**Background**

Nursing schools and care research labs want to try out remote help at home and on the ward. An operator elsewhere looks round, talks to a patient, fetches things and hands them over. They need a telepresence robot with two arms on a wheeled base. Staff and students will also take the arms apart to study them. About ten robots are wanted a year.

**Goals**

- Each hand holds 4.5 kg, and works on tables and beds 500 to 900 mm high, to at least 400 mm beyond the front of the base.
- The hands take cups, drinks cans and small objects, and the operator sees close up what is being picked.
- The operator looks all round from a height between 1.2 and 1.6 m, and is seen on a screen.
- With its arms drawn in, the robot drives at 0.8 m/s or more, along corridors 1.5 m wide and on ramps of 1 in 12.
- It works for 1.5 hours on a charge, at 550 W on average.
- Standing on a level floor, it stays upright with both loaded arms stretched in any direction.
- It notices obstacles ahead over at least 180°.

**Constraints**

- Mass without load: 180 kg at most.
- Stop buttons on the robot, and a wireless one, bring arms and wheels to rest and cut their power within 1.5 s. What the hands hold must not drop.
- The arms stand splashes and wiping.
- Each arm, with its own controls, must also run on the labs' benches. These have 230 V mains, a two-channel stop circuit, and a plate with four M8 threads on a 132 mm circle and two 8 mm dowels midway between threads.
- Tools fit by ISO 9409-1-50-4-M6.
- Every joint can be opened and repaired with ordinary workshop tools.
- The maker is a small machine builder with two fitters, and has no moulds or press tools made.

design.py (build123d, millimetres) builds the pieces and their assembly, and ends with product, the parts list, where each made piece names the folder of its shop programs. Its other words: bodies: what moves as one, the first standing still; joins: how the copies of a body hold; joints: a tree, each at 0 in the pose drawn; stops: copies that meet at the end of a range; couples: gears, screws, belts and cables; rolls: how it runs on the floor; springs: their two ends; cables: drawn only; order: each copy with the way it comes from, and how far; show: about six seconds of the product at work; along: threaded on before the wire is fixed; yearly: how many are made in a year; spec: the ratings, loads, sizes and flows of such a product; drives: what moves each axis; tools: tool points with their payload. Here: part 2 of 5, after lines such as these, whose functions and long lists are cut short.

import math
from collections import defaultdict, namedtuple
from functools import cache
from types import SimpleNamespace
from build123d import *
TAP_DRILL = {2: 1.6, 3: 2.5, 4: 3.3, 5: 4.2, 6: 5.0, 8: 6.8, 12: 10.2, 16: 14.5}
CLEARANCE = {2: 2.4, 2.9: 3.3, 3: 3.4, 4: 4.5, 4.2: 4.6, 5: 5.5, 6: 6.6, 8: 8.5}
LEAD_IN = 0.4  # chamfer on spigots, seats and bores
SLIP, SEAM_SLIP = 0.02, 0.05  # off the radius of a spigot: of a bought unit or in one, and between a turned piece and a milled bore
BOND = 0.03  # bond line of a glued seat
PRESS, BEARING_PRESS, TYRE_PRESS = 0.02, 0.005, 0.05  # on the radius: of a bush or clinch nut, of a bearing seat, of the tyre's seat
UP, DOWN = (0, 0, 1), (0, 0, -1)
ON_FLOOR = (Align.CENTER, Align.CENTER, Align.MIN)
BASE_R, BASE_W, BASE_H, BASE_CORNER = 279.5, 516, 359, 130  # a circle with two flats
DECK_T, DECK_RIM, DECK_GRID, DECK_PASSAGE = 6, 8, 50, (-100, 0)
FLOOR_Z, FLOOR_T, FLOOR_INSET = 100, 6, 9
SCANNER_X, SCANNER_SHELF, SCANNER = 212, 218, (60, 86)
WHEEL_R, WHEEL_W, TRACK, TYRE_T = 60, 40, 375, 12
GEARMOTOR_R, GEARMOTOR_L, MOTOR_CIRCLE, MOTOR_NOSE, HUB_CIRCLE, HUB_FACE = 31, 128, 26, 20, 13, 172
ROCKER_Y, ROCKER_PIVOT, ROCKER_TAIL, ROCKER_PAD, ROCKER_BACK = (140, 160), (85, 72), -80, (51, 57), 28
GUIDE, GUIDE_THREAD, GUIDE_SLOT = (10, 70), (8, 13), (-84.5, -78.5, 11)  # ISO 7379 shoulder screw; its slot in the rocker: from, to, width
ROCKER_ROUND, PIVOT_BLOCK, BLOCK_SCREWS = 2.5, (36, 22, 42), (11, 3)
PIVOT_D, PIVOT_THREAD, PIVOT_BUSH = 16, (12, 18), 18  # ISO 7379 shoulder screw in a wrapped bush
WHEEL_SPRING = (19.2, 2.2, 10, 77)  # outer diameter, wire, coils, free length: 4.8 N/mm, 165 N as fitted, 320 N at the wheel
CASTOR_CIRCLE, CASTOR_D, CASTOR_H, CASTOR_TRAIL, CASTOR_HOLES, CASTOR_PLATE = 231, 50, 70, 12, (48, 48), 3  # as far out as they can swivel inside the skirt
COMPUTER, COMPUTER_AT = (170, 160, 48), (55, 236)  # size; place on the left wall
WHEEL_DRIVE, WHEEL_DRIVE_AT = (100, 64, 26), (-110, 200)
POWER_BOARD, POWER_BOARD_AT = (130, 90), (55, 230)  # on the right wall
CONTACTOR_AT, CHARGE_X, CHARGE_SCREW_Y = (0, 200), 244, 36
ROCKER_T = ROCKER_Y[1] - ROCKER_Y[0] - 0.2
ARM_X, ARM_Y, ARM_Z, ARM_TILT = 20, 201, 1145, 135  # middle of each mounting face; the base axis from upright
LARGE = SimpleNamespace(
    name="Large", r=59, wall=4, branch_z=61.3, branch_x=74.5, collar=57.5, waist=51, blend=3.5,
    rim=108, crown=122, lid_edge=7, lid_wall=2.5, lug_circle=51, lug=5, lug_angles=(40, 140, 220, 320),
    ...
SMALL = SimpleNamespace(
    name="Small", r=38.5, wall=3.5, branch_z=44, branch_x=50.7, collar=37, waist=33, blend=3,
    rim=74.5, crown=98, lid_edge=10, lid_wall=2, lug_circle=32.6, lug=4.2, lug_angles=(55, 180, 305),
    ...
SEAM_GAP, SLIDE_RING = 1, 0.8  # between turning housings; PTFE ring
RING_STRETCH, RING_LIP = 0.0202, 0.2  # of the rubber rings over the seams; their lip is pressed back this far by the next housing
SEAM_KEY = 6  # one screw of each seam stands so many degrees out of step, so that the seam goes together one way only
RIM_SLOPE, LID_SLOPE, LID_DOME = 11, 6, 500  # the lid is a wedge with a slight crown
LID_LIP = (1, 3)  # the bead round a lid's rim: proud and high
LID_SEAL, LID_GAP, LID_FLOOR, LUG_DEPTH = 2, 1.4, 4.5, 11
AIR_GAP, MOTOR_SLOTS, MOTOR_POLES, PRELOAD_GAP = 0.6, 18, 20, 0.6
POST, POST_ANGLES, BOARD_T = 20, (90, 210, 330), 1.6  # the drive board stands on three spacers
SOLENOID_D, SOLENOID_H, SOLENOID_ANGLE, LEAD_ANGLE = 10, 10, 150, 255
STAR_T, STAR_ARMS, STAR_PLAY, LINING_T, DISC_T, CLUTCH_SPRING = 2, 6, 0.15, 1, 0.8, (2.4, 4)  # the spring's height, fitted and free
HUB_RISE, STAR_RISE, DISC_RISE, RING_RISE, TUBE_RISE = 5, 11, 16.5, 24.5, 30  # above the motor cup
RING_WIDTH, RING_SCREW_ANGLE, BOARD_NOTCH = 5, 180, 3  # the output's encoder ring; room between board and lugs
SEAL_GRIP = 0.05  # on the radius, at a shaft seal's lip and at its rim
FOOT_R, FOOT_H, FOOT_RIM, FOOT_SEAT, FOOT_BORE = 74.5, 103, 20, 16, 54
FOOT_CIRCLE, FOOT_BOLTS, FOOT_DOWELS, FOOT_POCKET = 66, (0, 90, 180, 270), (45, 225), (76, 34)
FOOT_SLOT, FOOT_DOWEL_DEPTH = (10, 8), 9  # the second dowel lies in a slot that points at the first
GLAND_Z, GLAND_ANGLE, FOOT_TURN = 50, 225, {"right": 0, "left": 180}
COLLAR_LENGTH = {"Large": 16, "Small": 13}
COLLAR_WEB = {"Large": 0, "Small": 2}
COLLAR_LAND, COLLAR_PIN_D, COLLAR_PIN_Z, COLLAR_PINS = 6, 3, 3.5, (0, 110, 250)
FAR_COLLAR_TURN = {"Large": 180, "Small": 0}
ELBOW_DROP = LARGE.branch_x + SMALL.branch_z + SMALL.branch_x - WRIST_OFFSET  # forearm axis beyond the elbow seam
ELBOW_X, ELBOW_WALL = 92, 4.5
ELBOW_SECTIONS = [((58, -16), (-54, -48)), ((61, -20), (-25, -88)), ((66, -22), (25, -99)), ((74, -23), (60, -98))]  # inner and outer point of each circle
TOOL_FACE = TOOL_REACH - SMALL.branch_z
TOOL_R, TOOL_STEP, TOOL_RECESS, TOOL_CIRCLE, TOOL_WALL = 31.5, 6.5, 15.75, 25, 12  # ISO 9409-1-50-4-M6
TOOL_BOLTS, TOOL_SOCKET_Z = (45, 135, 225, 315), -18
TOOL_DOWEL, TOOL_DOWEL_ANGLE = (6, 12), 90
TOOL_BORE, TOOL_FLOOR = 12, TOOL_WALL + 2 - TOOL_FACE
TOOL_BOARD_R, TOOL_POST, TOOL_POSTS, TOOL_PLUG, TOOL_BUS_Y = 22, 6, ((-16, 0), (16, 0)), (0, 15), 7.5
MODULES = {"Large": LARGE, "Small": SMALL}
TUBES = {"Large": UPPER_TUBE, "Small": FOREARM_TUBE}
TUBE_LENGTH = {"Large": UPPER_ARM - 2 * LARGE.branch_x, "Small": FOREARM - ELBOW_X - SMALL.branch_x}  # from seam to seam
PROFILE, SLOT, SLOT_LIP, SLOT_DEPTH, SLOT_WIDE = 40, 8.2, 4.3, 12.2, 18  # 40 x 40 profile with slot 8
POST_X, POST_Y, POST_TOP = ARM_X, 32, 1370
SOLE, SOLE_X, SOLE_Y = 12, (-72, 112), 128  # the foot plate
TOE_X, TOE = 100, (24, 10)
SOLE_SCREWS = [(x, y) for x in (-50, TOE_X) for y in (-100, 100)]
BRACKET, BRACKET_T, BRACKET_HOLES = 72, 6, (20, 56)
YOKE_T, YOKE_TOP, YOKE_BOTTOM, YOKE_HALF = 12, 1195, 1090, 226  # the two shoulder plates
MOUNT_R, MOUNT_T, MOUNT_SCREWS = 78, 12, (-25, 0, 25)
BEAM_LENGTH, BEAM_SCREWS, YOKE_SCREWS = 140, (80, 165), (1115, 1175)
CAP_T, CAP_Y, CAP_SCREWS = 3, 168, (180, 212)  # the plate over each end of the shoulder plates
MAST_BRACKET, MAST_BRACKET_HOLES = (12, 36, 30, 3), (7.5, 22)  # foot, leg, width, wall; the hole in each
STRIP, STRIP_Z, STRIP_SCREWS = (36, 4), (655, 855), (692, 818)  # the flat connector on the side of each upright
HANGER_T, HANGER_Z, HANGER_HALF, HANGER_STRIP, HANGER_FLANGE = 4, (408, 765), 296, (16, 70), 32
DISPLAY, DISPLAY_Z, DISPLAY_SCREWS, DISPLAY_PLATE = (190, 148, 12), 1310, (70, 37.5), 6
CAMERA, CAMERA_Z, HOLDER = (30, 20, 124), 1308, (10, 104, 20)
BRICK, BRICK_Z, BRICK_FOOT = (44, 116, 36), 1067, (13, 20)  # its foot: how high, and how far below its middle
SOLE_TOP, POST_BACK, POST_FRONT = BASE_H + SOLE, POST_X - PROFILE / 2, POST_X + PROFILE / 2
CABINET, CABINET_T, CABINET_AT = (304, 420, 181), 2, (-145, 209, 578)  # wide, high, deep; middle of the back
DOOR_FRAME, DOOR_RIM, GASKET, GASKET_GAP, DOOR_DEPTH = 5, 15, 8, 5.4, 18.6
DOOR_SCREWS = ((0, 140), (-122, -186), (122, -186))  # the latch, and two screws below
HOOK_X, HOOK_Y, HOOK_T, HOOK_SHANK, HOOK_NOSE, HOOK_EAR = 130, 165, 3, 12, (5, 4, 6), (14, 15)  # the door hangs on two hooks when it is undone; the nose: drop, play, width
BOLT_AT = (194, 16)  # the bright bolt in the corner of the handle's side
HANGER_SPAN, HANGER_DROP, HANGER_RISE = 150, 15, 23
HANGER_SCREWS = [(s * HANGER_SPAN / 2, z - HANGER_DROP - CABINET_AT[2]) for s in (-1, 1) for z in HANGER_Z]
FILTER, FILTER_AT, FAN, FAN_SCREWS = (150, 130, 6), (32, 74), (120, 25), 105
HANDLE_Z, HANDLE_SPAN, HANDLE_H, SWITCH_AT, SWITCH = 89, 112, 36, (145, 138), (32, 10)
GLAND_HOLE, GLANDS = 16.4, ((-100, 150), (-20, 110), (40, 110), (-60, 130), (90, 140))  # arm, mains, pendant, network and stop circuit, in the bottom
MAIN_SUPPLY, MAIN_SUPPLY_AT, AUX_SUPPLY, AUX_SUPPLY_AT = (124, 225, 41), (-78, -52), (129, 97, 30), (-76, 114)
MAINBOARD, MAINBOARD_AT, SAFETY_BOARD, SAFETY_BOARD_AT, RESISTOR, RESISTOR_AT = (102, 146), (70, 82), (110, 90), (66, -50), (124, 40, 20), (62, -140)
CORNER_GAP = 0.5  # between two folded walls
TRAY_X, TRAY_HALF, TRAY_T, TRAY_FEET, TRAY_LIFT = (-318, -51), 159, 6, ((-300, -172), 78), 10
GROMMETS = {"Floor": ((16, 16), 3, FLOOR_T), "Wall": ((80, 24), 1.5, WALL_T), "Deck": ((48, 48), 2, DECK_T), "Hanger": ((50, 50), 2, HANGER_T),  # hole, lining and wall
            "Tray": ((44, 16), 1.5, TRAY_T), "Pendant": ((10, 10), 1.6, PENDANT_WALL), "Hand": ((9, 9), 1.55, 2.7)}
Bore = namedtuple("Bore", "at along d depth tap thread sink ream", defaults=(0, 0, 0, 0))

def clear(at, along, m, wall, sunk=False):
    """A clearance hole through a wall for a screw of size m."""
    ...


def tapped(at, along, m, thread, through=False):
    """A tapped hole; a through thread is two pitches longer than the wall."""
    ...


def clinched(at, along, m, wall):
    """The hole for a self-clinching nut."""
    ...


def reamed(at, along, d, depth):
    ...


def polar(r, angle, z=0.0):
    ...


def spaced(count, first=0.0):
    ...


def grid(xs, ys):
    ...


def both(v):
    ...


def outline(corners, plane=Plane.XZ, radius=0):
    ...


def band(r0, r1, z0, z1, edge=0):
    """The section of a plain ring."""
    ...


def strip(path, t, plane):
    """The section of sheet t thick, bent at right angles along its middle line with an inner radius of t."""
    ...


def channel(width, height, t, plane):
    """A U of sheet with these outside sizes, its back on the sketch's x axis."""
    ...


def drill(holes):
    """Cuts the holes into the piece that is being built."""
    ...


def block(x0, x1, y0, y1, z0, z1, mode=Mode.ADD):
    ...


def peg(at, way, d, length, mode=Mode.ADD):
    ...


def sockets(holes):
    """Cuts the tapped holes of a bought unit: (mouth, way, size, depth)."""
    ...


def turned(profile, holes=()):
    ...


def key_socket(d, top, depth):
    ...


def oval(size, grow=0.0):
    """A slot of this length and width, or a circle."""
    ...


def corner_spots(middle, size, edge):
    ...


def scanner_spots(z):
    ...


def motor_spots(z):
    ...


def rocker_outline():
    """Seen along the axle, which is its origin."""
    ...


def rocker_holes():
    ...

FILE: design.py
def make_rocker():
    x0, x1, width = GUIDE_SLOT
    with BuildPart() as rocker:
        extrude(outline(rocker_outline(), Plane.XY, ROCKER_ROUND), ROCKER_T / 2, both=True)
        Cylinder(MOTOR_NOSE, 30, mode=Mode.SUBTRACT)
        drill(rocker_holes())
        with BuildSketch(Plane.XZ):
            with Locations(((x0 + x1) / 2, 0)):
                SlotCenterToCenter(x1 - x0, width)
        extrude(amount=WHEEL_R - ROCKER_PAD[0], mode=Mode.SUBTRACT)
    return rocker.part


def make_pivot_bush():
    return turned(band(PIVOT_D / 2 + 0.02, PIVOT_BUSH / 2 + PRESS, -ROCKER_T / 2, ROCKER_T / 2, 0.2))


def shoulder_screw(d, shoulder, thread, length):
    """ISO 7379: the shoulder's end bears on z = 0."""
    with BuildPart() as screw:
        revolve(outline([(0, -length), (thread / 2, -length), (thread / 2, 0), (d / 2, 0), (d / 2, shoulder), (0.8 * d, shoulder), (0.8 * d, shoulder + 0.7 * d, 0.5), (0, shoulder + 0.7 * d)]), Axis.Z)
        extrude(key_socket(0.75 * d, shoulder + 0.7 * d, 0.4 * d), d, mode=Mode.SUBTRACT)
    return screw.part


def make_pivot_screw():
    return shoulder_screw(PIVOT_D, ROCKER_Y[1] - ROCKER_Y[0], *PIVOT_THREAD)


def make_spring_guide():
    return shoulder_screw(*GUIDE, *GUIDE_THREAD)


def make_wheel_spring():
    return turned(band(WHEEL_SPRING[0] / 2 - WHEEL_SPRING[1], WHEEL_SPRING[0] / 2, 0, FLOOR_Z - ROCKER_PAD[1]))


GEARMOTOR_THREADS = [(p, DOWN, 5, 11) for p in motor_spots(0)]
GEARMOTOR_OUT = HUB_FACE - ROCKER_Y[0] - 0.1
AXLE_THREADS = [(polar(HUB_CIRCLE, a, GEARMOTOR_OUT), DOWN, 5, 10) for a in spaced(4)]


def make_gearmotor():
    """Encoder, brake, motor and planetary gear in a row; its face bears on z = 0."""
    r, nose = GEARMOTOR_R, MOTOR_NOSE - SLIP
    with BuildPart() as case:
        revolve(outline([(0, -GEARMOTOR_L), (r - 6, -GEARMOTOR_L, 2), (r - 6, -104), (r - 2, -104), (r - 2, -48), (r, -48), (r, 0, 0.5), (nose, 0), (nose, 22, 0.5),
                         (12.05, 22), (12.05, 4), (14.05, 4), (14.05, -4.05), (0, -4.05)]), Axis.Z)
        sockets(GEARMOTOR_THREADS)
    return case.part


def make_gearmotor_output():
    with BuildPart() as output:
        revolve(outline([(0, -4), (14, -4), (14, 3.95), (12, 3.95), (12, 22.1), (18, 22.1), (18, GEARMOTOR_OUT), (8 - SLIP, GEARMOTOR_OUT), (8 - SLIP, GEARMOTOR_OUT + 4, 0.5), (0, GEARMOTOR_OUT + 4)]), Axis.Z)
        sockets([(at, way, m, depth - 0.5) for at, way, m, depth in AXLE_THREADS])
    return output.part


def wheel_hub_profile():
    """Its web bears on z = 0; the tyre stands against a lip."""
    r, z0 = WHEEL_R - TYRE_T + TYRE_PRESS, TRACK / 2 - WHEEL_W / 2 - HUB_FACE
    return [(8, 0, LEAD_IN), (r - 5, 0), (r - 5, z0 - 1.5), (r + 2, z0 - 1.5), (r + 2, z0), (r, z0), (r, z0 + WHEEL_W, 0.8), (r - 5, z0 + WHEEL_W), (r - 5, 8), (8, 8)]


def wheel_hub_holes():
    return [clear(polar(HUB_CIRCLE, a, 8), DOWN, 5, 8) for a in spaced(4)]


def make_wheel_hub():
    return turned(wheel_hub_profile(), wheel_hub_holes())


def make_tyre():
    return turned([(WHEEL_R - TYRE_T, 0), (WHEEL_R, 0, 3), (WHEEL_R, WHEEL_W, 3), (WHEEL_R - TYRE_T, WHEEL_W)])


def make_castor_plate():
    with BuildPart() as plate:
        with BuildSketch():
            RectangleRounded(60, 60, 5)
            with GridLocations(*CASTOR_HOLES, 2, 2):
                Circle(3.2, mode=Mode.SUBTRACT)
        extrude(amount=-CASTOR_PLATE)
        revolve(outline([(0, -CASTOR_PLATE), (18, -CASTOR_PLATE), (23, -6.9), (5, -6.9), (5, -14.1), (7.5, -14.1), (5, -16.5), (0, -16.5)]), Axis.Z)  # ball race and king pin
    return plate.part


def make_castor_fork():
    axle = CASTOR_D / 2 - CASTOR_H
    with BuildPart() as fork:
        extrude(channel(37, 70, 2.5, Plane((0, 0, -11.5), (0, -1, 0), (1, 0, 0))), CASTOR_D, both=True)
        extrude(outline([(25, -11), (-25, -11), (-CASTOR_TRAIL - 11, axle - 10), (-CASTOR_TRAIL + 9, axle - 10), (25, -22)]), 30, both=True, mode=Mode.INTERSECT)
        revolve(outline([(0, -11.5), (25, -11.5), (23, -7), (0, -7)]), Axis.Z)
        Cylinder(5.1, 40, mode=Mode.SUBTRACT)
        peg((-CASTOR_TRAIL, -18.5, axle), (0, 1, 0), 8, 37)
    return fork.part


def make_castor_wheel():
    r = CASTOR_D / 2
    return turned([(4.1, -15.8), (9, -15.8), (9, -5), (r - 10, -5), (r - 10, -12.5), (r, -12.5, 3), (r, 12.5, 3), (r - 10, 12.5), (r - 10, 5), (9, 5), (9, 15.8), (4.1, 15.8)])


def flanged_case(size, edge, m, fins=0):
    """A bought unit in a case that is screwed down by its base plate, 2 thick."""
    w, d, h = size
    with BuildPart() as case:
        Box(w, d, 2, align=ON_FLOOR)
        Box(w - 4 * edge, d, h, align=ON_FLOOR)
        if fins:
            with Locations((0, 0, h)), GridLocations(1, d / (fins + 1), 1, fins):
                Box(w, d / (fins + 1) / 2, 10, mode=Mode.SUBTRACT)
        drill([clear((x, y, 2), DOWN, m, 2) for x, y in corner_spots((0, 0), size, edge)])
    return case.part


def make_computer():
    return flanged_case(COMPUTER, 6, 4, fins=12)


def make_wheel_drive():
    return flanged_case(WHEEL_DRIVE, 5, 4)


def bare_board(size):
    with BuildPart() as board:
        with BuildSketch():
            Rectangle(*size)
            with Locations(*corner_spots((0, 0), size, 5)):
                Circle(1.6, mode=Mode.SUBTRACT)
        extrude(amount=BOARD_T)
    return board.part


def make_power_board():
    return bare_board(POWER_BOARD)


def make_contactor():
    with BuildPart() as contactor:
        with BuildSketch():
            SlotOverall(82, 24)
        extrude(amount=4)
        Cylinder(26, 58, align=ON_FLOOR)
        for x in both(13):
            peg((x, 0, 58), UP, 8, 14)
        drill([clear((x, 0, 4), DOWN, 4, 4) for x in both(34)])
    return contactor.part


def make_charge_contact():
    with BuildPart() as contact:
        block(-8, 8, -CHARGE_SCREW_Y - 7, CHARGE_SCREW_Y + 7, 0, 6)
        block(-8, 22, -15, 15, 0, 26)
        for y in both(8):
            block(4, 22, y - 2, y + 2, 6, 22, Mode.SUBTRACT)
        drill([clear((0, y, 6), DOWN, 5, 6) for y in both(CHARGE_SCREW_Y)])
    return contact.part


SCANNER_THREADS = [((x - SCANNER_X, y, 0), UP, 3, 6) for x, y, _ in scanner_spots(0)]


def make_scanner():
    w, h = SCANNER
    with BuildPart() as scanner:
        Box(w, w, 46, align=ON_FLOOR)
        fillet(scanner.edges().filter_by(Axis.Z), 5)
        revolve(outline([(0, 46), (27, 46), (24, h - 6), (25, h - 6), (25, h, 2), (0, h)]), Axis.Z)
        sockets(SCANNER_THREADS)
    return scanner.part


# ================================================================ Arm joints
def branch(m):
    """The seam at the end of a housing's branch; its z axis looks out."""
    return Pos(m.branch_x, 0, m.branch_z) * Rot(0, 90, 0)


def rim(m):
    return Pos(0, 0, m.rim) * Rot(0, -RIM_SLOPE, 0)


def seam_angles(m):
    first, *others = spaced(m.seam_screws, 180 / m.seam_screws)
    return [first + SEAM_KEY, *others]


def socket_holes(m, seam=Location()):
    """Countersunk holes round a socket that lies below its seam."""
    return [clear(spot(seam, polar(m.collar, a, -m.setback)), heading(seam, polar(-1, a)), m.screw, m.collar - m.spigot + 1, sunk=True) for a in seam_angles(m)]


def spigot_holes(m):
    return [tapped(polar(m.spigot, a, -m.setback), polar(-1, a), m.screw, m.spigot - m.spigot_bore, through=True) for a in seam_angles(m)]


def spigot_side(m):
    """A spigot's section, from its bore round to the seam."""
    return [(m.spigot_bore, -m.spigot_length, LEAD_IN), (m.spigot - SEAM_SLIP, -m.spigot_length, LEAD_IN), (m.spigot - SEAM_SLIP, 0)]


def socket_cut(m):
    """What is bored out of a cast socket."""
    return turned([(0, -m.ring), (m.spigot, -m.ring), (m.spigot, -LEAD_IN), (m.spigot + LEAD_IN, 0), (0, 0)])


def gear_spots(m, z):
    return [polar(m.gear_circle, a, z) for a in spaced(m.gear_screws, 180 / m.gear_screws)]


def output_spots(m, z):
    return [polar(m.output_circle, a, z) for a in spaced(m.output_screws)]


def lug_spots(m, z=0):
    return [polar(m.lug_circle, a, z) for a in m.lug_angles]


def post_spots(m, z):
    return [polar(m.post_circle, a, z) for a in POST_ANGLES]


def branch_plane(m):
    return Plane.XZ.shift_origin((0, 0, m.branch_z))


@cache
def housing_skin(name):
    """Barrel and branch blended into one, longer than the housing at all three ends."""
    m = MODULES[name]
    with BuildPart() as skin:
        with Locations((0, 0, -10)):
            Cylinder(m.r, m.crown + 30, rotation=(0, 0, 180), align=ON_FLOOR)
        cone = [(0, 0), (0, m.waist), (m.branch_x - m.ring, m.collar), (m.branch_x + 10, m.collar), (m.branch_x + 10, 0)]
        revolve(outline(cone, branch_plane(m)), Axis((0, 0, m.branch_z), (1, 0, 0)))
        fillet(skin.edges().filter_by(GeomType.BSPLINE), m.blend)
    return skin.part


def housing_room(m, stock=0.0):
    """The cored room, with a ledge for the reducer and lugs for the lid; stock stays on what is bored."""
    ledge, top, inner = m.cup + 1, m.shoulder + m.ledge, m.r - m.wall
    with BuildPart() as side:
        throat = m.spigot - 1.5
        way = [(0, 0), (0, m.waist - m.wall), (m.branch_x - m.ring, throat), (m.branch_x + 30, throat), (m.branch_x + 30, 0)]
        revolve(outline(way, branch_plane(m)), Axis((0, 0, m.branch_z), (1, 0, 0)))
        Cylinder(m.r + 0.5, top, align=ON_FLOOR, mode=Mode.SUBTRACT)
        block(-m.r, 0.75 * m.r, -m.r, m.r, 0, top, Mode.SUBTRACT)
    with BuildPart() as room:
        bore, floor = m.gear - stock, m.shoulder - stock
        with BuildSketch(Plane.XZ) as section:
            Polygon((0, -30), (bore, -30), (bore, floor), (ledge, floor), (ledge, top - 0.5), (inner, top + 5), (inner, m.crown + 40), (0, m.crown + 40), align=None)
            for corner in [(inner, top + 5), (bore, floor)] if stock else [(inner, top + 5)]:
                fillet(section.vertices().sort_by_distance(corner)[0], 2.5)
        revolve(axis=Axis.Z)
        add(side.part)
        for x, y, _ in lug_spots(m):
            with BuildSketch(Plane(rim(m)).offset(-LUG_DEPTH)) as lug:
                with Locations(Location((x, y), math.degrees(math.atan2(y, x))) * Pos(m.lug, 0)):
                    SlotCenterToCenter(2 * m.lug, 2 * m.lug)
            extrude(amount=LUG_DEPTH + stock + 0.5, mode=Mode.SUBTRACT)
    return room.part


def housing_gear_holes(m):
    return [tapped(p, UP, m.screw, m.ledge + 3, through=True) for p in gear_spots(m, m.shoulder)]


def housing_lid_holes(m):
    return [tapped(spot(rim(m), p), heading(rim(m), DOWN), 3, 6.5) for p in lug_spots(m)]


def make_housing(m):
    with BuildPart() as housing:
        add(housing_skin(m.name))
        split(bisect_by=Plane.XY.offset(SEAM_GAP), keep=Keep.TOP)
        split(bisect_by=Plane(branch(m)), keep=Keep.BOTTOM)
        split(bisect_by=Plane(rim(m)), keep=Keep.BOTTOM)
        add(housing_room(m), mode=Mode.SUBTRACT)
        add(branch(m) * socket_cut(m), mode=Mode.SUBTRACT)
        with Locations((0, 0, SEAM_GAP)):
            Cone(m.gear + LEAD_IN, m.gear - LEAD_IN, 2 * LEAD_IN, align=ON_FLOOR, mode=Mode.SUBTRACT)
        drill(housing_gear_holes(m) + housing_lid_holes(m) + socket_holes(m, branch(m)))
    return housing.part


def lid_body(m, inset):
    with BuildPart() as body:
        with Locations((0, 0, m.rim - 30)):
            Cylinder(m.r - inset, 70, rotation=(0, 0, 180), align=ON_FLOOR)
        with Locations(Pos(0, 0, m.crown) * Rot(0, -LID_SLOPE, 0) * Pos(0, 0, -LID_DOME)):
            Sphere(LID_DOME - inset, rotation=(0, 90, 0), mode=Mode.INTERSECT)
        fillet(body.faces().filter_by(GeomType.SPHERE)[0].outer_wire().edges(), m.lid_edge - inset)
    return body.part


def make_lid(m):
    skin = lid_body(m, 0)
    with BuildPart() as lid:
        add(skin)
        with BuildPart() as lip:
            Cylinder(m.r + LID_LIP[0], 2 * m.crown, rotation=(0, 0, 180), align=ON_FLOOR)
            split(bisect_by=Plane(rim(m)).offset(LID_GAP + LID_LIP[1]), keep=Keep.BOTTOM)
            fillet(lip.faces().filter_by(GeomType.PLANE).sort_by(Axis.Z)[-1].edges(), 0.8 * LID_LIP[0])
        add(lid_body(m, m.lid_wall), mode=Mode.SUBTRACT)
        with BuildPart() as bosses:
            for p in lug_spots(m):
                peg(spot(rim(m), p), heading(rim(m)), 9.4, 40)
            add(lid_body(m, m.lid_wall / 2), mode=Mode.INTERSECT)
        split(bisect_by=Plane(rim(m)).offset(LID_GAP), keep=Keep.TOP)
        for p in lug_spots(m):
            peg(spot(rim(m), p), heading(rim(m)), 5.6, LID_FLOOR)  # stands on the lug and sets the seal's squeeze
            peg(spot(rim(m) * Pos(0, 0, LID_FLOOR), p), heading(rim(m)), 6.2, 40, Mode.SUBTRACT)
            peg(spot(rim(m), p), heading(rim(m)), CLEARANCE[3], LID_FLOOR, Mode.SUBTRACT)
    return lid.part


def make_lid_seal(m):
    stretch = m.r / math.cos(math.radians(RIM_SLOPE)) - m.r
    with BuildPart() as seal:
        with BuildSketch():
            for r, mode in ((m.r - 0.1, Mode.ADD), (m.r - 2.6, Mode.SUBTRACT)):
                SlotOverall(2 * (r + stretch), 2 * r, mode=mode)
        extrude(amount=LID_SEAL)
    return seal.part


def make_flat_ring(m):
    """The rubber band that covers a seam and its screws; it is drawn as it is made: its bore under the size of the collar that it grips, its lip longer than the gap that it shuts."""
    bore, outer, top = m.collar * (1 - RING_STRETCH), m.collar + m.ring_wall, SEAM_GAP + RING_LIP
    return turned([(bore, -m.ring + 0.2), (outer, -m.ring + 0.2, 0.6), (outer, top, 0.6), (m.collar + 0.05, top), (m.collar + 0.05, -0.1), (bore, -0.1)])


def make_slide_ring(m):
    return turned(band(m.gear - 0.3, m.collar - 0.2, 0, SLIDE_RING))


def output_flange_profile(m):
    (low, high), pilot = m.web, m.spline[1]
    return [(m.seal[1], low, 0.3), (m.spigot_bore, low), *spigot_side(m), (m.gear - 0.5, 0), (m.gear - 0.5, high), (pilot + 3, high),
            (pilot + 3, high + 2), (pilot, high + 2, LEAD_IN), (pilot, high), (m.seal[1], high, 0.3)]


def output_flange_holes(m):
    return [clear(p, DOWN, m.screw, m.web[1] - m.web[0]) for p in output_spots(m, m.web[1])] + spigot_holes(m)


def make_output_flange(m):
    return turned(output_flange_profile(m), output_flange_holes(m))


def output_shaft_profile(m, bore=0):
    """The hollow output shaft carries the wires through the joint, and the output's encoder ring. Its head shuts the flange's bore and is the shaft seal's shoulder."""
    bore, r, head, low, step, top = bore or m.tube[0], m.tube[1], m.seal[1] - BOND, m.web[0], m.web[1] - m.seal[2], m.back[1] + TUBE_RISE
    mouth = m.tube[0] - bore + 0.2
    return [(bore, low - 2, mouth), (m.seal[1] + 2.5, low - 2, 0.3), (m.seal[1] + 2.5, low), (head, low), (head, step, 0.2), (r, step), (r, top, 0.3), (bore, top, mouth)]


def make_output_shaft(m):
    return turned(output_shaft_profile(m))


def make_shaft_seal(m):
    """It keeps the reducer's grease out of the gap between the two shafts, which leads to brake and encoders. Its open side looks at the grease."""
    lip, outer, width = m.seal[0] - SEAL_GRIP, m.seal[1] + SEAL_GRIP, m.seal[2]
    return turned([(lip + 0.7, 0), (outer, 0, 0.3), (outer, width), (outer - 1, width), (outer - 1, 1), (lip + 1.4, 1), (lip + 0.9, width - 0.3), (lip + 0.3, width - 0.3), (lip, width - 0.6), (lip, width - 1)])


def race_vee(m, r):
    middle, half = sum(m.race_z) / 2 - 0.5, (m.race_z[1] - m.race_z[0]) / 4
    return [(r, middle - half), (r - half, middle), (r, middle + half)]


def reducer_threads(m):
    return [(p, UP, m.screw, m.output_screw - 2) for p in output_spots(m, m.web[1])]


def make_circular_spline(m):
    """The rigid ring and the inner ring of the crossed roller bearing: the reducer's output."""
    (bore, outer), top, race = m.spline, m.race_z[1] - 1, m.race - 0.05
    with BuildPart() as spline:
        revolve(outline([(bore, m.web[1]), (outer - SLIP, m.web[1], LEAD_IN), (outer - SLIP, m.spline_top), (race, m.spline_top), *race_vee(m, race), (race, top),
                         (bore + 1, top), (bore + 1, m.spline_top), (bore, m.spline_top)]), Axis.Z)
        sockets(reducer_threads(m))
    return spline.part


def gear_clearances(m, z0, z1):
    return [clear(p, UP, m.screw, z1 - z0) for p in gear_spots(m, z0)]


def make_output_bearing(m):
    """Outer ring and rollers of the crossed roller bearing."""
    z0, z1 = m.race_z
    return turned([(m.race, z0), *race_vee(m, m.race), (m.race, z1), (m.gear - SLIP, z1), (m.gear - SLIP, z0, LEAD_IN)], gear_clearances(m, z0, z1))


def make_flexspline(m):
    """Hat-shaped: the thin cup, its diaphragm and the flange."""
    r, z0, z1 = m.spline[0] - 0.1, m.web[1] + 1, m.race_z[1]
    return turned([(r - 0.6, z0), (r, z0), (r, z1 + 0.4), (m.race, z1 + 0.4), (m.race, z1), (m.gear - SLIP, z1), (m.gear - SLIP, m.hat, LEAD_IN),
                   (m.race, m.hat), (m.race, z1 + 1), (r - 0.6, z1 + 1)], gear_clearances(m, z1, m.hat))


def make_wave_generator(m):
    """The cam in its thin ball bearing."""
    r, z0, z1 = m.spline[0] - 0.75, m.web[1] + 1, m.spline_top - 1
    groove = [(0.8 * r, 0), (0.8 * r, 1), (0.94 * r, 1), (0.94 * r, 0)]
    return turned([(m.shaft_end, z0), *[(x, z0 + d) for x, d in groove], (r, z0), (r, z1), *[(x, z1 - d) for x, d in groove[::-1]], (m.shaft_end, z1, 0.3)])


def adapter_profile(m):
    """The plate between reducer and motor holds the front bearing."""
    seat, lip = m.seat[1], m.seat[1] - 1.5
    return [(lip, m.front_z - 2), (m.hub, m.front_z - 2, LEAD_IN), (m.hub, m.hat), (m.gear - SEAM_SLIP, m.hat, LEAD_IN), (m.gear - SEAM_SLIP, m.adapter, LEAD_IN),
            (seat, m.adapter, LEAD_IN), (seat, m.front_z), (lip, m.front_z)]


def adapter_holes(m):
    return [clear(p, DOWN, m.screw, m.adapter - m.hat) for p in gear_spots(m, m.adapter)]


def make_adapter_plate(m):
    return turned(adapter_profile(m), adapter_holes(m))


def motor_cup_profile(m):
    """The cup holds the stator and the rear bearing."""
    bore, room, seat, floor = m.stator[1] + BOND, m.stator[1] - m.coil_rim + 0.8, m.seat[1], m.rear_z + m.seat[2] + PRELOAD_GAP
    return [(bore, m.adapter, LEAD_IN), (m.gear - SEAM_SLIP, m.adapter, LEAD_IN), (m.gear - SEAM_SLIP, m.shoulder, LEAD_IN), (m.cup, m.shoulder), (m.cup, m.back[1], LEAD_IN),
            (m.boss, m.back[1]), (m.boss, floor + 1.5, 0.3), (seat - 2, floor + 1.5), (seat - 2, floor), (seat, floor), (seat, m.back[0], LEAD_IN),
            (room, m.back[0]), (room, m.stack[1]), (bore, m.stack[1])]


def solenoid_spot(m):
    return polar(m.star - 1, SOLENOID_ANGLE, m.back[1])


def lead_spot(m, z):
    """The hole by which the motor's lead leaves the cup; its plug passes."""
    return polar(m.lead[0], LEAD_ANGLE, z)


def motor_cup_holes(m):
    wall = m.back[1] - m.back[0]
    return ([clear(p, DOWN, m.screw, m.shoulder - m.adapter) for p in gear_spots(m, m.shoulder)] + [tapped(p, DOWN, 3, wall, through=True) for p in post_spots(m, m.back[1])]
            + [tapped(solenoid_spot(m), DOWN, 4, wall, through=True), Bore(lead_spot(m, m.back[1]), DOWN, m.lead[1], wall + 0.5)])


def make_motor_cup(m):
    return turned(motor_cup_profile(m), motor_cup_holes(m))


def shaft_ends(m):
    """The motor shaft reaches from inside the shaft seal to just under the pilot bearing."""
    return m.web[1] - m.seal[2] + 0.8, m.back[1] + DISC_RISE - m.pilot[2] - 0.5


def motor_shaft_profile(m, stock=0.0):
    """From the seal's journal and the wave generator over both bearings and the rotor to the brake hub; stock stays on the seats that are ground."""
    nose, end, seat, rotor = m.seal[0] + stock, m.shaft_end + m.press + stock, m.seat[0] + BEARING_PRESS + stock, m.magnet - BOND
    free, stop, (z0, top), cam, hub = m.seat[0] - 0.15, m.seat[0] + 1.3, shaft_ends(m), m.web[1] + 1, m.back[1] + HUB_RISE
    front, rear, low, high = m.front_z + m.seat[2], m.rear_z + m.seat[2], m.stack[0] - 2, m.stack[1] + 2
    return [(m.shaft_bore, z0, 0.2), (nose, z0, 0.4 + stock), (nose, cam - 0.5), (end, cam + 0.3), (end, m.spline_top - 1), (free, m.spline_top - 1), (free, m.front_z - 1), (seat, m.front_z - 0.5),
            (seat, front), (stop, front), (stop, low - 1.5), (rotor + 1.5, low - 1.5), (rotor + 1.5, low), (rotor, low), (rotor, high, LEAD_IN), (stop, high), (stop, m.rear_z), (seat, m.rear_z),
            (seat, rear + 0.5), (free, rear + 1), (free, hub), (end, hub), (end, top, 0.3 + stock), (m.shaft_bore, top, 0.2)]


def make_motor_shaft(m):
    return turned(motor_shaft_profile(m))


def make_stator(m):
    z0, z1 = m.stack
    with BuildPart() as stack:
        revolve(outline(band(*m.stator, z0, z1)), Axis.Z)
        with Locations((0, 0, z0)), PolarLocations(m.stator[0], MOTOR_SLOTS):
            Box(2.4, 1.2, z1 - z0, align=ON_FLOOR, mode=Mode.SUBTRACT)  # slot mouths
    return stack.part


def make_windings(m):
    r0, r1 = m.stator[0] + 1.3, m.stator[1] - m.coil_rim
    with BuildPart() as windings:
        for z in (m.stack[0] - m.coil, m.stack[1]):
            revolve(outline(band(r0, r1, z, z + m.coil, 1)), Axis.Z)
    return windings.part


def make_rotor(m):
    r, z0, z1 = m.stator[0] - AIR_GAP, m.stack[0] - 2, m.stack[1] + 2
    with BuildPart() as rotor:
        revolve(outline(band(m.magnet, r, z0, z1)), Axis.Z)
        with Locations((0, 0, z0)), PolarLocations(r, MOTOR_POLES):
            Box(r - m.magnet, 0.5, z1 - z0, align=ON_FLOOR, mode=Mode.SUBTRACT)  # between the magnets
    return rotor.part


def raceway(r, width):
    return [(r, 0.3 * width), (r - 0.1 * width, 0.5 * width), (r, 0.7 * width)]


def make_bearing_inner(size):
    bore, outer, width = size
    r = bore + 0.32 * (outer - bore)
    return turned([(bore, 0), (r, 0), *raceway(r, width), (r, width), (bore, width)])


def make_bearing_outer(size):
    """The outer ring with its balls and seals."""
    bore, outer, width = size
    inner, step = bore + 0.32 * (outer - bore) + 0.03, outer - 0.32 * (outer - bore)
    return turned([(inner, 0.3), (step, 0.3), (step, 0), (outer, 0), (outer, width), (step, width), (step, width - 0.3), (inner, width - 0.3), *raceway(inner, width)[::-1]])


def make_wave_spring(m):
    return turned(band(m.seat[1] - 1.7, m.seat[1] - 0.2, 0, PRELOAD_GAP))


def circlip_rise(m):
    return STAR_RISE - CLUTCH_SPRING[0] - m.circlip.t


def circlip_groove(m):
    """DIN 471: radius, lower and upper wall."""
    return m.circlip.groove / 2, circlip_rise(m), circlip_rise(m) + m.circlip.t + 0.1


def brake_hub_profile(m):
    (r, flange), under, over, seat = m.clutch, STAR_RISE + STAR_T + LINING_T, DISC_RISE - DISC_T, DISC_RISE - m.pilot[2]
    return [(m.shaft_end, HUB_RISE, 0.2), (r, HUB_RISE, 0.3), (r, under), (flange, under, 0.2), (flange, over, 0.2), (r, over), (r, DISC_RISE, 0.2),
            (m.pilot[1] - BEARING_PRESS, DISC_RISE, 0.3), (m.pilot[1] - BEARING_PRESS, seat), (m.shaft_end, seat)]


def make_brake_hub(m):
    r, z0, z1 = circlip_groove(m)
    with BuildPart() as hub:
        revolve(outline(brake_hub_profile(m)), Axis.Z)
        revolve(outline(band(r, m.clutch[1], z0, z1)), Axis.Z, mode=Mode.SUBTRACT)
    return hub.part


def make_friction_ring(m):
    return turned(band(m.clutch[0] + STAR_PLAY, m.clutch[1], 0, LINING_T))


def make_clutch_spring(m):
    return turned(band(m.clutch[0] + STAR_PLAY, m.clutch[1] - 1.5, 0, CLUTCH_SPRING[0]))


def make_brake_star(m):
    """It runs free on the hub, which takes it along by friction: 0.3 at the ring and 0.15 at the spring."""
    with BuildPart() as star:
        with BuildSketch():
            Circle(m.star - 6)
            with PolarLocations(m.star - 5, STAR_ARMS):
                RectangleRounded(10, 4, 1)
            Circle(m.clutch[0] + STAR_PLAY, mode=Mode.SUBTRACT)
        extrude(amount=STAR_T)
    return star.part


def make_brake_solenoid():
    """Drawn switched on; without power its spring lifts the pin 3.5 into the star."""
    r = SOLENOID_D / 2
    return turned([(0, -4), (2, -4), (2, 0), (r, 0), (r, SOLENOID_H, 0.5), (1.55, SOLENOID_H), (1.55, 2), (0, 2)])


def make_brake_pin():
    return turned(band(0, 1.5, 2, SOLENOID_H + 0.5, 0.3))


def make_code_disc(m):
    return turned(band(m.clutch[0] + BOND, m.disc, DISC_RISE - DISC_T, DISC_RISE))


def ring_threads(m):
    return [(polar(m.tube[1] + RING_WIDTH, RING_SCREW_ANGLE, (RING_RISE + TUBE_RISE) / 2), polar(-1, RING_SCREW_ANGLE), 3, RING_WIDTH + 0.5)]


def make_encoder_ring(m):
    """The sleeve of its hub stands on the pilot bearing, which sets the gap to the read head. It comes off by its set screw, and frees board and output shaft."""
    bore, sleeve, outer = m.tube[1] + 0.01, m.tube[1] + 0.8, m.tube[1] + RING_WIDTH
    with BuildPart() as ring:
        revolve(outline([(bore, DISC_RISE), (sleeve, DISC_RISE), (sleeve, RING_RISE), (outer, RING_RISE), (outer, TUBE_RISE, 0.5), (bore, TUBE_RISE)]), Axis.Z)
        sockets(ring_threads(m))
    return ring.part


def read_heads(m):
    """Where the read heads stand along x: under the board for the motor, on top for the output."""
    return -m.disc + 3, -m.tube[1] - 4.5


def make_read_head():
    with BuildPart() as head:
        Box(4, 5, 2, align=ON_FLOOR)
    return head.part


def board_bore(m):
    return m.tube[1] + 1.5


def make_drive_board(m):
    with BuildPart() as board:
        with BuildSketch():
            Circle(m.board)
            Circle(board_bore(m), mode=Mode.SUBTRACT)
            with Locations(*[tuple(spot(rim(m), p)[:2]) for p in lug_spots(m, -LUG_DEPTH / 3)]):
                Circle(m.lug + BOARD_NOTCH, mode=Mode.SUBTRACT)
            with Locations(*post_spots(m, 0)):
                Circle(1.6, mode=Mode.SUBTRACT)
        extrude(amount=BOARD_T)
    return board.part

# ================================================================ Arm links
def foot_profile():
    m, low = LARGE, FOOT_H - LARGE.ring
    return [(FOOT_BORE, 0, 1), (FOOT_R, 0, 0.8), (FOOT_R, FOOT_RIM), (m.r, low - 1.5), (m.collar, low - 1.5), (m.collar, FOOT_H), (m.spigot, FOOT_H, LEAD_IN),
            (m.spigot, low), (m.spigot_bore + 3, low), (m.spigot_bore + 3, low - 12), (FOOT_BORE, low - 30)]


def gland_seat():
    """Where the arm's cable leaves the cone of the foot."""
    slope = math.atan2(FOOT_R - LARGE.r, FOOT_H - LARGE.ring - 1.5 - FOOT_RIM)
    return polar(FOOT_R - (GLAND_Z - FOOT_RIM) * math.tan(slope), GLAND_ANGLE, GLAND_Z), polar(math.cos(slope), GLAND_ANGLE, math.sin(slope))


def foot_holes():
    at, way = gland_seat()
    return ([clear(polar(FOOT_CIRCLE, a), UP, 8, FOOT_SEAT) for a in FOOT_BOLTS] + [reamed(polar(FOOT_CIRCLE, FOOT_DOWELS[0]), UP, 8, FOOT_DOWEL_DEPTH)]
            + [tapped(at, -Vector(way), 16, 15, through=True)] + socket_holes(LARGE, Pos(0, 0, FOOT_H)))


def foot_slot():
    return Rot(0, 0, FOOT_DOWELS[1]) * Pos(FOOT_CIRCLE, 0) * oval(FOOT_SLOT)


def make_foot():
    with BuildPart() as foot:
        revolve(outline(foot_profile()), Axis.Z)
        for a in FOOT_BOLTS:  # scallops for the bolt heads
            peg(polar(FOOT_POCKET[0], a, FOOT_SEAT), UP, FOOT_POCKET[1], FOOT_H, Mode.SUBTRACT)
        extrude(foot_slot(), FOOT_DOWEL_DEPTH, mode=Mode.SUBTRACT)
        drill(foot_holes())
    return foot.part


def make_gland():
    with BuildPart() as gland:
        revolve(outline([(5, -8), (8, -8), (8, 0), (9, 0), (9, 19), (7, 25), (5, 25)]), Axis.Z)
        for z, high in ((0, 3.5), (6, 12)):
            with BuildSketch(Plane.XY.offset(z)):
                RegularPolygon(9.5, 6, major_radius=False)
                Circle(5, mode=Mode.SUBTRACT)
            extrude(amount=high)
    return gland.part


def collar_profile(m):
    """The flared end of an arm tube."""
    (d, wall), length, web = TUBES[m.name], COLLAR_LENGTH[m.name], COLLAR_WEB[m.name]
    seat, neck, inner = d / 2 + BOND, d / 2 + 1.3, min(d / 2 - wall, m.spigot_bore - 1)
    return [(inner, -2), (m.spigot_bore, -2), *spigot_side(m), (m.collar, 0), (m.collar, COLLAR_LAND), ((m.collar + 2 * neck) / 3, (length + COLLAR_LAND) / 2), (neck, length), (seat, length, LEAD_IN), (seat, web), (inner, web)]


def collar_pin_z(m):
    return COLLAR_WEB[m.name] + COLLAR_PIN_Z


def collar_holes(m):
    d, _ = TUBES[m.name]
    return spigot_holes(m) + [reamed(polar(m.collar, a, collar_pin_z(m)), polar(-1, a), COLLAR_PIN_D, m.collar - d / 2 + 1) for a in COLLAR_PINS]


def make_collar(m):
    return turned(collar_profile(m), collar_holes(m))


def tube_profile(m):
    (d, wall), length, web = TUBES[m.name], TUBE_LENGTH[m.name], COLLAR_WEB[m.name]
    return band(d / 2 - wall, d / 2, web, length - web, LEAD_IN)


def collar_places(m):
    return Location(), Pos(0, 0, TUBE_LENGTH[m.name]) * Rot(0, 180, FAR_COLLAR_TURN[m.name])


def tube_holes(m):
    d, wall = TUBES[m.name]
    return [Bore(tuple(spot(end, polar(d / 2, a, collar_pin_z(m)))), tuple(heading(end, polar(-1, a))), COLLAR_PIN_D + 0.1, wall + 1) for end in collar_places(m) for a in COLLAR_PINS]


def make_tube(m):
    return turned(tube_profile(m), tube_holes(m))


def elbow_seam():
    return Pos(ELBOW_X, 0, -ELBOW_DROP) * Rot(0, 90, 0)


def elbow_body(wall=0.0, past=0.0):
    """The bend from the elbow's socket to the forearm's; with a wall, its core. It runs past both seams by that much."""
    big, small = (LARGE.spigot - 1.5, SMALL.spigot - 1.5) if wall else (LARGE.collar, SMALL.collar)
    start, end = Plane.XY.offset(-LARGE.ring).reverse(), Plane(elbow_seam()).offset(-SMALL.ring)
    rings = [(start.origin, Vector(1, 0, 0), big)]
    for (x0, z0), (x1, z1) in ELBOW_SECTIONS:
        inner, outer = Vector(x0, 0, z0), Vector(x1, 0, z1)
        rings.append(((inner + outer) / 2, (inner - outer).normalized(), (inner - outer).length / 2 - wall))
    rings.append((end.origin, Vector(0, 0, 1), small))
    with BuildPart() as body:
        for middle, inward, r in rings:
            with BuildSketch(Plane(middle, inward, Vector(0, 1, 0).cross(inward))):
                Circle(r)
        loft()
        peg(start.origin, UP, 2 * big, LARGE.ring + past)
        peg(end.origin, (1, 0, 0), 2 * small, SMALL.ring + past)
    return body.part


def elbow_holes():
    return socket_holes(LARGE) + socket_holes(SMALL, elbow_seam())


def make_elbow():
    with BuildPart() as elbow:
        add(elbow_body())
        add(elbow_body(ELBOW_WALL, 5), mode=Mode.SUBTRACT)
        add([socket_cut(LARGE), elbow_seam() * socket_cut(SMALL)], mode=Mode.SUBTRACT)
        drill(elbow_holes())
    return elbow.part


def tool_flange_profile():
    m, face = SMALL, -TOOL_FACE
    return [(TOOL_BORE / 2, face + 6), (TOOL_RECESS, face + 6), (TOOL_RECESS, face, LEAD_IN), (TOOL_R, face, 0.5), (TOOL_R, face + TOOL_STEP), (m.collar, face + TOOL_STEP, 3), (m.collar, 0),
            (m.spigot, 0, LEAD_IN), (m.spigot, -m.ring), (m.spigot - 2, -m.ring), (m.spigot - 2, TOOL_FLOOR), (TOOL_BORE / 2, TOOL_FLOOR)]


def tool_flange_holes():
    return ([tapped(polar(TOOL_CIRCLE, a, -TOOL_FACE), UP, 6, 9) for a in TOOL_BOLTS] + [reamed(polar(TOOL_CIRCLE, TOOL_DOWEL_ANGLE, -TOOL_FACE), UP, TOOL_DOWEL[0], TOOL_DOWEL[1] / 2 + 1)]
            + [tapped(polar(SMALL.collar, 90, TOOL_SOCKET_Z), (0, -1, 0), 8, 6, through=True)] + [tapped((x, y, TOOL_FLOOR), DOWN, 3, 4.8) for x, y in TOOL_POSTS] + socket_holes(SMALL))


def make_tool_flange():
    return turned(tool_flange_profile(), tool_flange_holes())


def make_tool_board():
    with BuildPart() as board:
        with BuildSketch():
            Circle(TOOL_BOARD_R)
            with Locations(*TOOL_POSTS):
                Circle(1.6, mode=Mode.SUBTRACT)
        extrude(amount=BOARD_T)
    return board.part


def make_blanking_plug():
    r = TOOL_BORE / 2 + 0.15
    return turned([(0, -1), (r + 1.5, -1), (r + 1.5, 0), (r, 0), (r, 7, 0.6), (0, 7)])


def make_tool_socket():
    return turned([(0, -7), (4, -7), (4, 0), (5, 0), (5, 2), (4, 2), (4, 5), (2.8, 5), (2.8, 1), (0, 1)])


# ================================================================ Torso
def profile_section():
    """The outline of the slotted profile, and its five hollows."""
    half, lip, root = PROFILE / 2, PROFILE / 2 - SLOT_LIP, PROFILE / 2 - SLOT_DEPTH
    side = [(half, -half + 2), (half, -SLOT / 2), (lip, -SLOT / 2), (lip, -SLOT_WIDE / 2), (lip - 4, -SLOT_WIDE / 2), (root, -5)]
    side += [(x, -y) for x, y in reversed(side)]
    turn = lambda points, k: [(round((v := Vector(p).rotate(Axis.Z, 90 * k)).X, 3), round(v.Y, 3)) for p in points]
    core = [polar(TAP_DRILL[8] / 2, a)[:2] for a in spaced(24)]
    return [p for k in range(4) for p in turn(side, k)], [core] + [turn([(11.5, 11.5), (17.5, 11.5), (17.5, 17.5), (11.5, 17.5)], k) for k in range(4)]


def slotted_profile(length, holes=()):
    shape, (_, *hollows) = profile_section()
    with BuildPart() as bar:
        with BuildSketch():
            Polygon(*shape, align=None)
            Circle(TAP_DRILL[8] / 2, mode=Mode.SUBTRACT)
            for hollow in hollows:
                Polygon(*hollow, align=None, mode=Mode.SUBTRACT)
        extrude(amount=length)
        if holes:
            drill(holes)
    return bar.part


UPRIGHT_HOLES = [tapped((0, 0, 0), UP, 8, 22)]


def make_upright():
    return slotted_profile(POST_TOP - SOLE_TOP, UPRIGHT_HOLES)


def make_shoulder_beam():
    return slotted_profile(BEAM_LENGTH)


def make_slot_nut():
    """It bears under the lips on z = 0; the slot runs along x."""
    with BuildPart() as nut:
        extrude(outline([(-6.75, 0), (-6.75, -4), (-4.35, -6.4), (4.35, -6.4), (6.75, -4), (6.75, 0), (3.9, 0), (3.9, 1.2), (-3.9, 1.2), (-3.9, 0)], Plane.YZ), 9, both=True)
        Cylinder(3, 20, mode=Mode.SUBTRACT)
    return nut.part


def bracket_places():
    """Each bracket's corner, with its x axis looking away from the upright."""
    return [Pos(POST_X, s * (POST_Y + PROFILE / 2), SOLE_TOP) * Rot(0, 0, 90 * s) for s in (1, -1)]


def gusset_places():
    return [Pos(POST_FRONT, y, SOLE_TOP) for y in both(POST_Y)]


def foot_plate_holes():
    feet = [spot(p, (x, 0, 0)) for p in bracket_places() for x in BRACKET_HOLES] + [spot(p, (28, 0, 0)) for p in gusset_places()]
    return ([tapped(p, DOWN, 6, SOLE, through=True) for p in feet] + [clear((x, y, SOLE_TOP), DOWN, 6, SOLE) for x, y in SOLE_SCREWS]
            + [clear((POST_X, y, BASE_H), UP, 8, SOLE, sunk=True) for y in both(POST_Y)])


def make_foot_plate(drilled=True):
    with BuildPart() as plate:
        extrude(outline([(SOLE_X[0], -SOLE_Y), (SOLE_X[1], -SOLE_Y), (SOLE_X[1], SOLE_Y), (SOLE_X[0], SOLE_Y)], Plane.XY.offset(BASE_H), 3), SOLE, dir=UP)
        if drilled:
            drill(foot_plate_holes())
    return plate.part


def toe_bar_holes():
    return [clear((0, y, TOE[1]), DOWN, 6, TOE[1]) for x, y in SOLE_SCREWS if x == TOE_X]


def make_toe_bar():
    with BuildPart() as bar:
        Box(TOE[0], 2 * SOLE_Y, TOE[1], align=ON_FLOOR)
        drill(toe_bar_holes())
    return bar.part


def angle_bracket(leg, holes, web=0):
    with BuildPart() as bracket:
        extrude(outline([(0, 0), (leg, 0), (leg, BRACKET_T), (BRACKET_T, BRACKET_T), (BRACKET_T, leg), (0, leg)]), PROFILE / 2 - 1, both=True)
        for y in both(PROFILE / 2 - 1 - web / 2) if web else ():
            extrude(outline([(0, 0), (leg, 0), (leg, BRACKET_T), (BRACKET_T, leg), (0, leg)], Plane.XZ.offset(y)), web / 2, both=True)
        drill([clear((x, 0, BRACKET_T), DOWN, 6, BRACKET_T) for x in holes] + [clear((BRACKET_T, 0, z), (-1, 0, 0), 6, BRACKET_T) for z in holes])
    return bracket.part


def make_angle_bracket():
    return angle_bracket(BRACKET, BRACKET_HOLES)


def make_gusset():
    return angle_bracket(42, [28], web=4)


def mast_bracket_holes():
    wall, (x, z) = MAST_BRACKET[3], MAST_BRACKET_HOLES
    return [clear((x, 0, 0), UP, 4, wall), clear((0, 0, z), (1, 0, 0), 6, wall)]


def make_mast_bracket():
    foot, leg, width, wall = MAST_BRACKET
    with BuildPart() as bracket:
        extrude(outline([(0, 0), (foot, 0), (foot, wall), (wall, wall), (wall, leg), (0, leg)]), width / 2, both=True)
        drill(mast_bracket_holes())
    return bracket.part


def side_strip_holes():
    return [clear((0, STRIP[1], z), (0, -1, 0), 6, STRIP[1]) for z in STRIP_SCREWS]


def make_side_strip():
    with BuildPart() as bar:
        block(*both(STRIP[0] / 2), 0, STRIP[1], *STRIP_Z)
        drill(side_strip_holes())
    return bar.part


def mount_frame(s):
    """An arm's mounting face; s is 1 on the left."""
    return Pos(ARM_X, s * ARM_Y, ARM_Z) * Rot(-s * ARM_TILT, 0, 0)


def yoke_spots():
    return grid(both(POST_Y), YOKE_SCREWS) + [(s * y, YOKE_TOP - PROFILE / 2) for s in (1, -1) for y in BEAM_SCREWS]


def yoke_outline():
    """A shoulder plate, across and high: its lower corners are cut off square to the base axes."""
    _, y, z = spot(mount_frame(1), (0, 0, -MOUNT_T))
    half = [(y - (z - YOKE_BOTTOM), YOKE_BOTTOM), (YOKE_HALF, z + YOKE_HALF - y), (YOKE_HALF, YOKE_TOP)]
    return half + [(-u, v) for u, v in reversed(half)]


def yoke_holes():
    """It lies across x = 0."""
    edge = [tapped(spot(mount_frame(s), (-ARM_X, y, -MOUNT_T)), heading(mount_frame(s), DOWN), 6, 15) for s in (1, -1) for y in MOUNT_SCREWS]
    edge += [tapped((0, s * y, YOKE_TOP), DOWN, 5, 10.5) for s in (1, -1) for y in CAP_SCREWS]
    edge += [tapped((MAST_BRACKET_HOLES[0] - YOKE_T / 2, y, YOKE_TOP), DOWN, 4, 10.5) for y in both(POST_Y)]
    return [clear((YOKE_T / 2, y, z), (-1, 0, 0), 6, YOKE_T) for y, z in yoke_spots()], edge


def make_shoulder_plate():
    with BuildPart() as plate:
        extrude(outline(yoke_outline(), Plane.YZ), YOKE_T / 2, both=True)
        drill(sum(yoke_holes(), []))
    return plate.part


def cap_spots(z):
    return [(x, y, z) for x, y in grid(both((PROFILE + YOKE_T) / 2), CAP_SCREWS)]


def make_shoulder_cap():
    with BuildPart() as cap:
        block(*both(PROFILE / 2 + YOKE_T), CAP_Y, YOKE_HALF, 0, CAP_T)
        fillet(cap.edges().filter_by(Axis.Z), 3)
        drill([clear(p, DOWN, 5, CAP_T) for p in cap_spots(CAP_T)])
    return cap.part


def mount_spots():
    return [(x, y, 0) for x, y in grid(both((PROFILE + YOKE_T) / 2), MOUNT_SCREWS)]


def mount_profile():
    return band(0, MOUNT_R, -MOUNT_T, 0, 1)


def mount_holes():
    return ([tapped(polar(FOOT_CIRCLE, a), DOWN, 8, MOUNT_T, through=True) for a in FOOT_BOLTS] + [reamed(polar(FOOT_CIRCLE, a), DOWN, 8, MOUNT_T + 1) for a in FOOT_DOWELS]
            + [clear(p, DOWN, 6, MOUNT_T) for p in mount_spots()])


def make_arm_mount():
    return turned(mount_profile(), mount_holes())


def hanger_holes():
    """The hanger's web lies on z = 0."""
    back = [clinched((CABINET_AT[0], s * CABINET_AT[1] + x, -HANGER_DROP), (1, 0, 0), 6, HANGER_T) for s in (1, -1) for x in both(HANGER_SPAN / 2)]
    return back + [clear((POST_BACK, y, HANGER_RISE), (-1, 0, 0), 6, HANGER_T) for y in both(POST_Y)]


def make_cabinet_hanger(drilled=True):
    t, x0, stem = HANGER_T, CABINET_AT[0], POST_Y + PROFILE / 2
    with BuildPart() as hanger:
        extrude(strip([(x0 + t / 2, t - HANGER_FLANGE), (x0 + t / 2, t / 2), (POST_BACK - t / 2, t / 2), (POST_BACK - t / 2, HANGER_FLANGE + t)], t, Plane.XZ), HANGER_HALF, both=True)
        for s in (1, -1):
            corners = [(x0 + HANGER_STRIP[0], HANGER_HALF), (x0 + HANGER_STRIP[1], stem + 30), (x0 + HANGER_STRIP[1] + 30, stem), (10, stem), (10, HANGER_HALF)]
            extrude(outline([(x, s * y) for x, y in corners], Plane.XY), 50, both=True, mode=Mode.SUBTRACT)
        peg((DECK_PASSAGE[0] + 10, 0, -1), UP, GROMMETS["Hanger"][0][0], 10, Mode.SUBTRACT)
        if drilled:
            drill(hanger_holes())
    return hanger.part


def display_plate_holes():
    return ([clear((x, y, DISPLAY_PLATE), DOWN, 4, DISPLAY_PLATE) for x, y in grid(both(DISPLAY_SCREWS[0]), both(DISPLAY_SCREWS[1]))]
            + [clear((x, 0, DISPLAY_PLATE), DOWN, 6, DISPLAY_PLATE, sunk=True) for x in both(POST_Y)])


def make_display_plate(drilled=True):
    with BuildPart() as plate:
        with BuildSketch():
            RectangleRounded(2 * DISPLAY_SCREWS[0] + 20, 2 * DISPLAY_SCREWS[1] + 20, 6)
        extrude(amount=DISPLAY_PLATE)
        if drilled:
            drill(display_plate_holes())
    return plate.part


DISPLAY_THREADS = [((x, y, 0), UP, 4, 6) for x, y in grid(both(DISPLAY_SCREWS[0]), both(DISPLAY_SCREWS[1]))]


def make_display():
    w, h, d = DISPLAY
    with BuildPart() as display:
        with BuildSketch():
            RectangleRounded(w, h, 7)
        extrude(amount=d)
        with Locations((0, 0, d)):
            Box(w - 24, h - 20, 1.2, mode=Mode.SUBTRACT)
        sockets(DISPLAY_THREADS)
    return display.part


def make_camera():
    """A slim all-round camera with a lens on each face, standing on its thread."""
    w, d, h = CAMERA
    with BuildPart() as camera:
        extrude(outline([(-w / 2, 0), (w / 2, 0), (w / 2, h), (-w / 2, h)], radius=9), d / 2, both=True)
        fillet(camera.faces().filter_by(Axis.Y).edges(), 3)
        for s in (1, -1):
            with Locations((0, s * (d / 2 - 11), h - 20)):
                Sphere(14, arc_size1=45, rotation=(-s * 90, 0, 0), align=None)
        sockets([((0, 0, 0), UP, 6, 7)])
    return camera.part


def make_camera_holder():
    """It is screwed across both uprights; its shelf reaches in between them, with its top on z = 0."""
    d, w, h = HOLDER
    gap = POST_Y - PROFILE / 2 - 0.5
    with BuildPart() as holder:
        block(-d, 0, -w / 2, w / 2, -8, h - 8)
        fillet(holder.edges().filter_by(Axis.X), 3)
        block(0, PROFILE - 2, -gap, gap, -8, 0)
        block(-4, PROFILE / 2 - CAMERA[0] / 2 - 0.3, -gap, gap, 0, POST_TOP - CAMERA_Z + 12)  # the camera's back rest
        drill([clear((-d, y, 2), (1, 0, 0), 6, d) for y in both(POST_Y)] + [clear((PROFILE / 2, 0, 0), DOWN, 6, 8)])
    return holder.part


def make_tool_supply():
    (w, h, d), (lift, drop) = BRICK, BRICK_FOOT
    with BuildPart() as brick:
        block(-w / 2, w / 2, -h / 2, h / 2, lift, lift + d)
        fillet(brick.edges().filter_by(Axis.Z), 6)
        block(-w / 2, w / 2, -drop - 10, -drop + 10, 0, lift)
        with BuildSketch():
            with Locations((0, -drop)):
                SlotOverall(2 * POST_Y + 20, 20)
        extrude(amount=3)
        drill([clear((x, -drop, 3), DOWN, 6, 3) for x in both(POST_Y)])
    return brick.part


# ================================================================ Control cabinets: x to the handle's side, y up, z from the back to the door
def tray(w, h, depth, t, ends=None):
    """Sheet folded up on four sides; the walls across y may stand higher, and the others reach round the corners."""
    with BuildPart() as piece:
        extrude(channel(w, depth, t, Plane.XZ), h / 2 - 2 * t, both=True)
        extrude(channel(h, ends or depth, t, Plane.YZ), w / 2 - 2 * t, both=True)
        for x in (-w / 2, w / 2 - t):
            block(x, x + t, -h / 2, h / 2, 3 * t, depth)
        for y in (-h / 2, h / 2 - t):
            block(-w / 2 + t + CORNER_GAP, w / 2 - t - CORNER_GAP, y, y + t, 3 * t, ends or depth)
    return piece.part


def fan_spots(y):
    return [(FILTER_AT[0] + dx, y, FILTER_AT[1] + dz) for dx, dz in grid(both(FAN_SCREWS / 2), both(FAN_SCREWS / 2))]


def supply_spots():
    """The threads in the supplies' bases, each about its own middle."""
    return grid(both(25), both(75)), grid(both(52.5), both(38.5))


def shifted(spots, at, z=0):
    return [(x + at[0], y + at[1], z) for x, y in spots]


def tray_feet(y):
    return [(x, y, CABINET_AT[0] - foot) for foot in TRAY_FEET[0] for x in both(CABINET_AT[1] - TRAY_FEET[1])]


def cabinet_cuts():
    """Holes that the laser cuts."""
    w, h, _ = CABINET
    t, (main, aux) = CABINET_T, supply_spots()
    return ([clear(p, UP, 4, t) for p in shifted(main, MAIN_SUPPLY_AT)] + [clear(p, UP, 3, t) for p in shifted(aux, AUX_SUPPLY_AT)] + [clear((x, y, 0), UP, 6, t) for x, y in HANGER_SCREWS]
            + [clear(p, (0, -1, 0), 4, t) for p in fan_spots(h / 2)] + [clear((w / 2, y, HANDLE_Z), (-1, 0, 0), 5, t) for y in both(HANDLE_SPAN / 2)]
            + [Bore((x, -h / 2, z), (0, 1, 0), GLAND_HOLE, t + 1) for x, z in GLANDS])


def back_nuts():
    """The threads in a cabinet's back, by size."""
    return {3: corner_spots(MAINBOARD_AT, MAINBOARD, 5) + corner_spots(SAFETY_BOARD_AT, SAFETY_BOARD, 5), 4: corner_spots(RESISTOR_AT, RESISTOR, 5)}


def cabinet_holes():
    return ([clinched((x, y, 0), UP, m, CABINET_T) for m, spots in back_nuts().items() for x, y in spots] + [clinched(p, (0, -1, 0), 4, CABINET_T) for p in tray_feet(CABINET[1] / 2)]
            + [clear((CABINET[0] / 2, *BOLT_AT), (-1, 0, 0), 6, CABINET_T)])


def make_cabinet(drilled=True):
    w, h, d = CABINET
    with BuildPart() as cabinet:
        add(tray(w, h, d, CABINET_T))
        peg((FILTER_AT[0], h / 2, FILTER_AT[1]), (0, -1, 0), FAN[0] - 6, CABINET_T, Mode.SUBTRACT)
        with Locations((w / 2, *SWITCH_AT)):
            Box(4 * CABINET_T, *SWITCH, mode=Mode.SUBTRACT)
        with Locations(*[(x, -h / 2, 50) for x in range(-100, 101, 20)]):  # the air leaves below
            Box(6, 4 * CABINET_T, 50, mode=Mode.SUBTRACT)
        drill(cabinet_cuts() + (cabinet_holes() if drilled else []))
    return cabinet.part


def door_frame_holes():
    return [tapped((x, y, DOOR_FRAME), DOWN, 5, DOOR_FRAME, through=True) for x, y in DOOR_SCREWS]


def make_door_frame(drilled=True):
    w, h, _ = CABINET
    with BuildPart() as frame:
        with BuildSketch():
            Rectangle(w, h)
            RectangleRounded(w - 2 * DOOR_RIM, h - 2 * DOOR_RIM, 6, mode=Mode.SUBTRACT)
            for x, y in DOOR_SCREWS:
                edge = math.copysign(h / 2 - 9, y)
                with Locations((x + 0.0, (y + edge) / 2)):
                    SlotCenterToCenter(abs(edge - y), 16 if y > 0 else 14, rotation=90)
            with Locations(*grid(both(w / 2 - DOOR_RIM), [HOOK_Y - HOOK_EAR[1] / 2])):
                RectangleRounded(2 * HOOK_EAR[0], HOOK_EAR[1], 3)
        extrude(amount=DOOR_FRAME)
        if drilled:
            drill(door_frame_holes())
    return frame.part
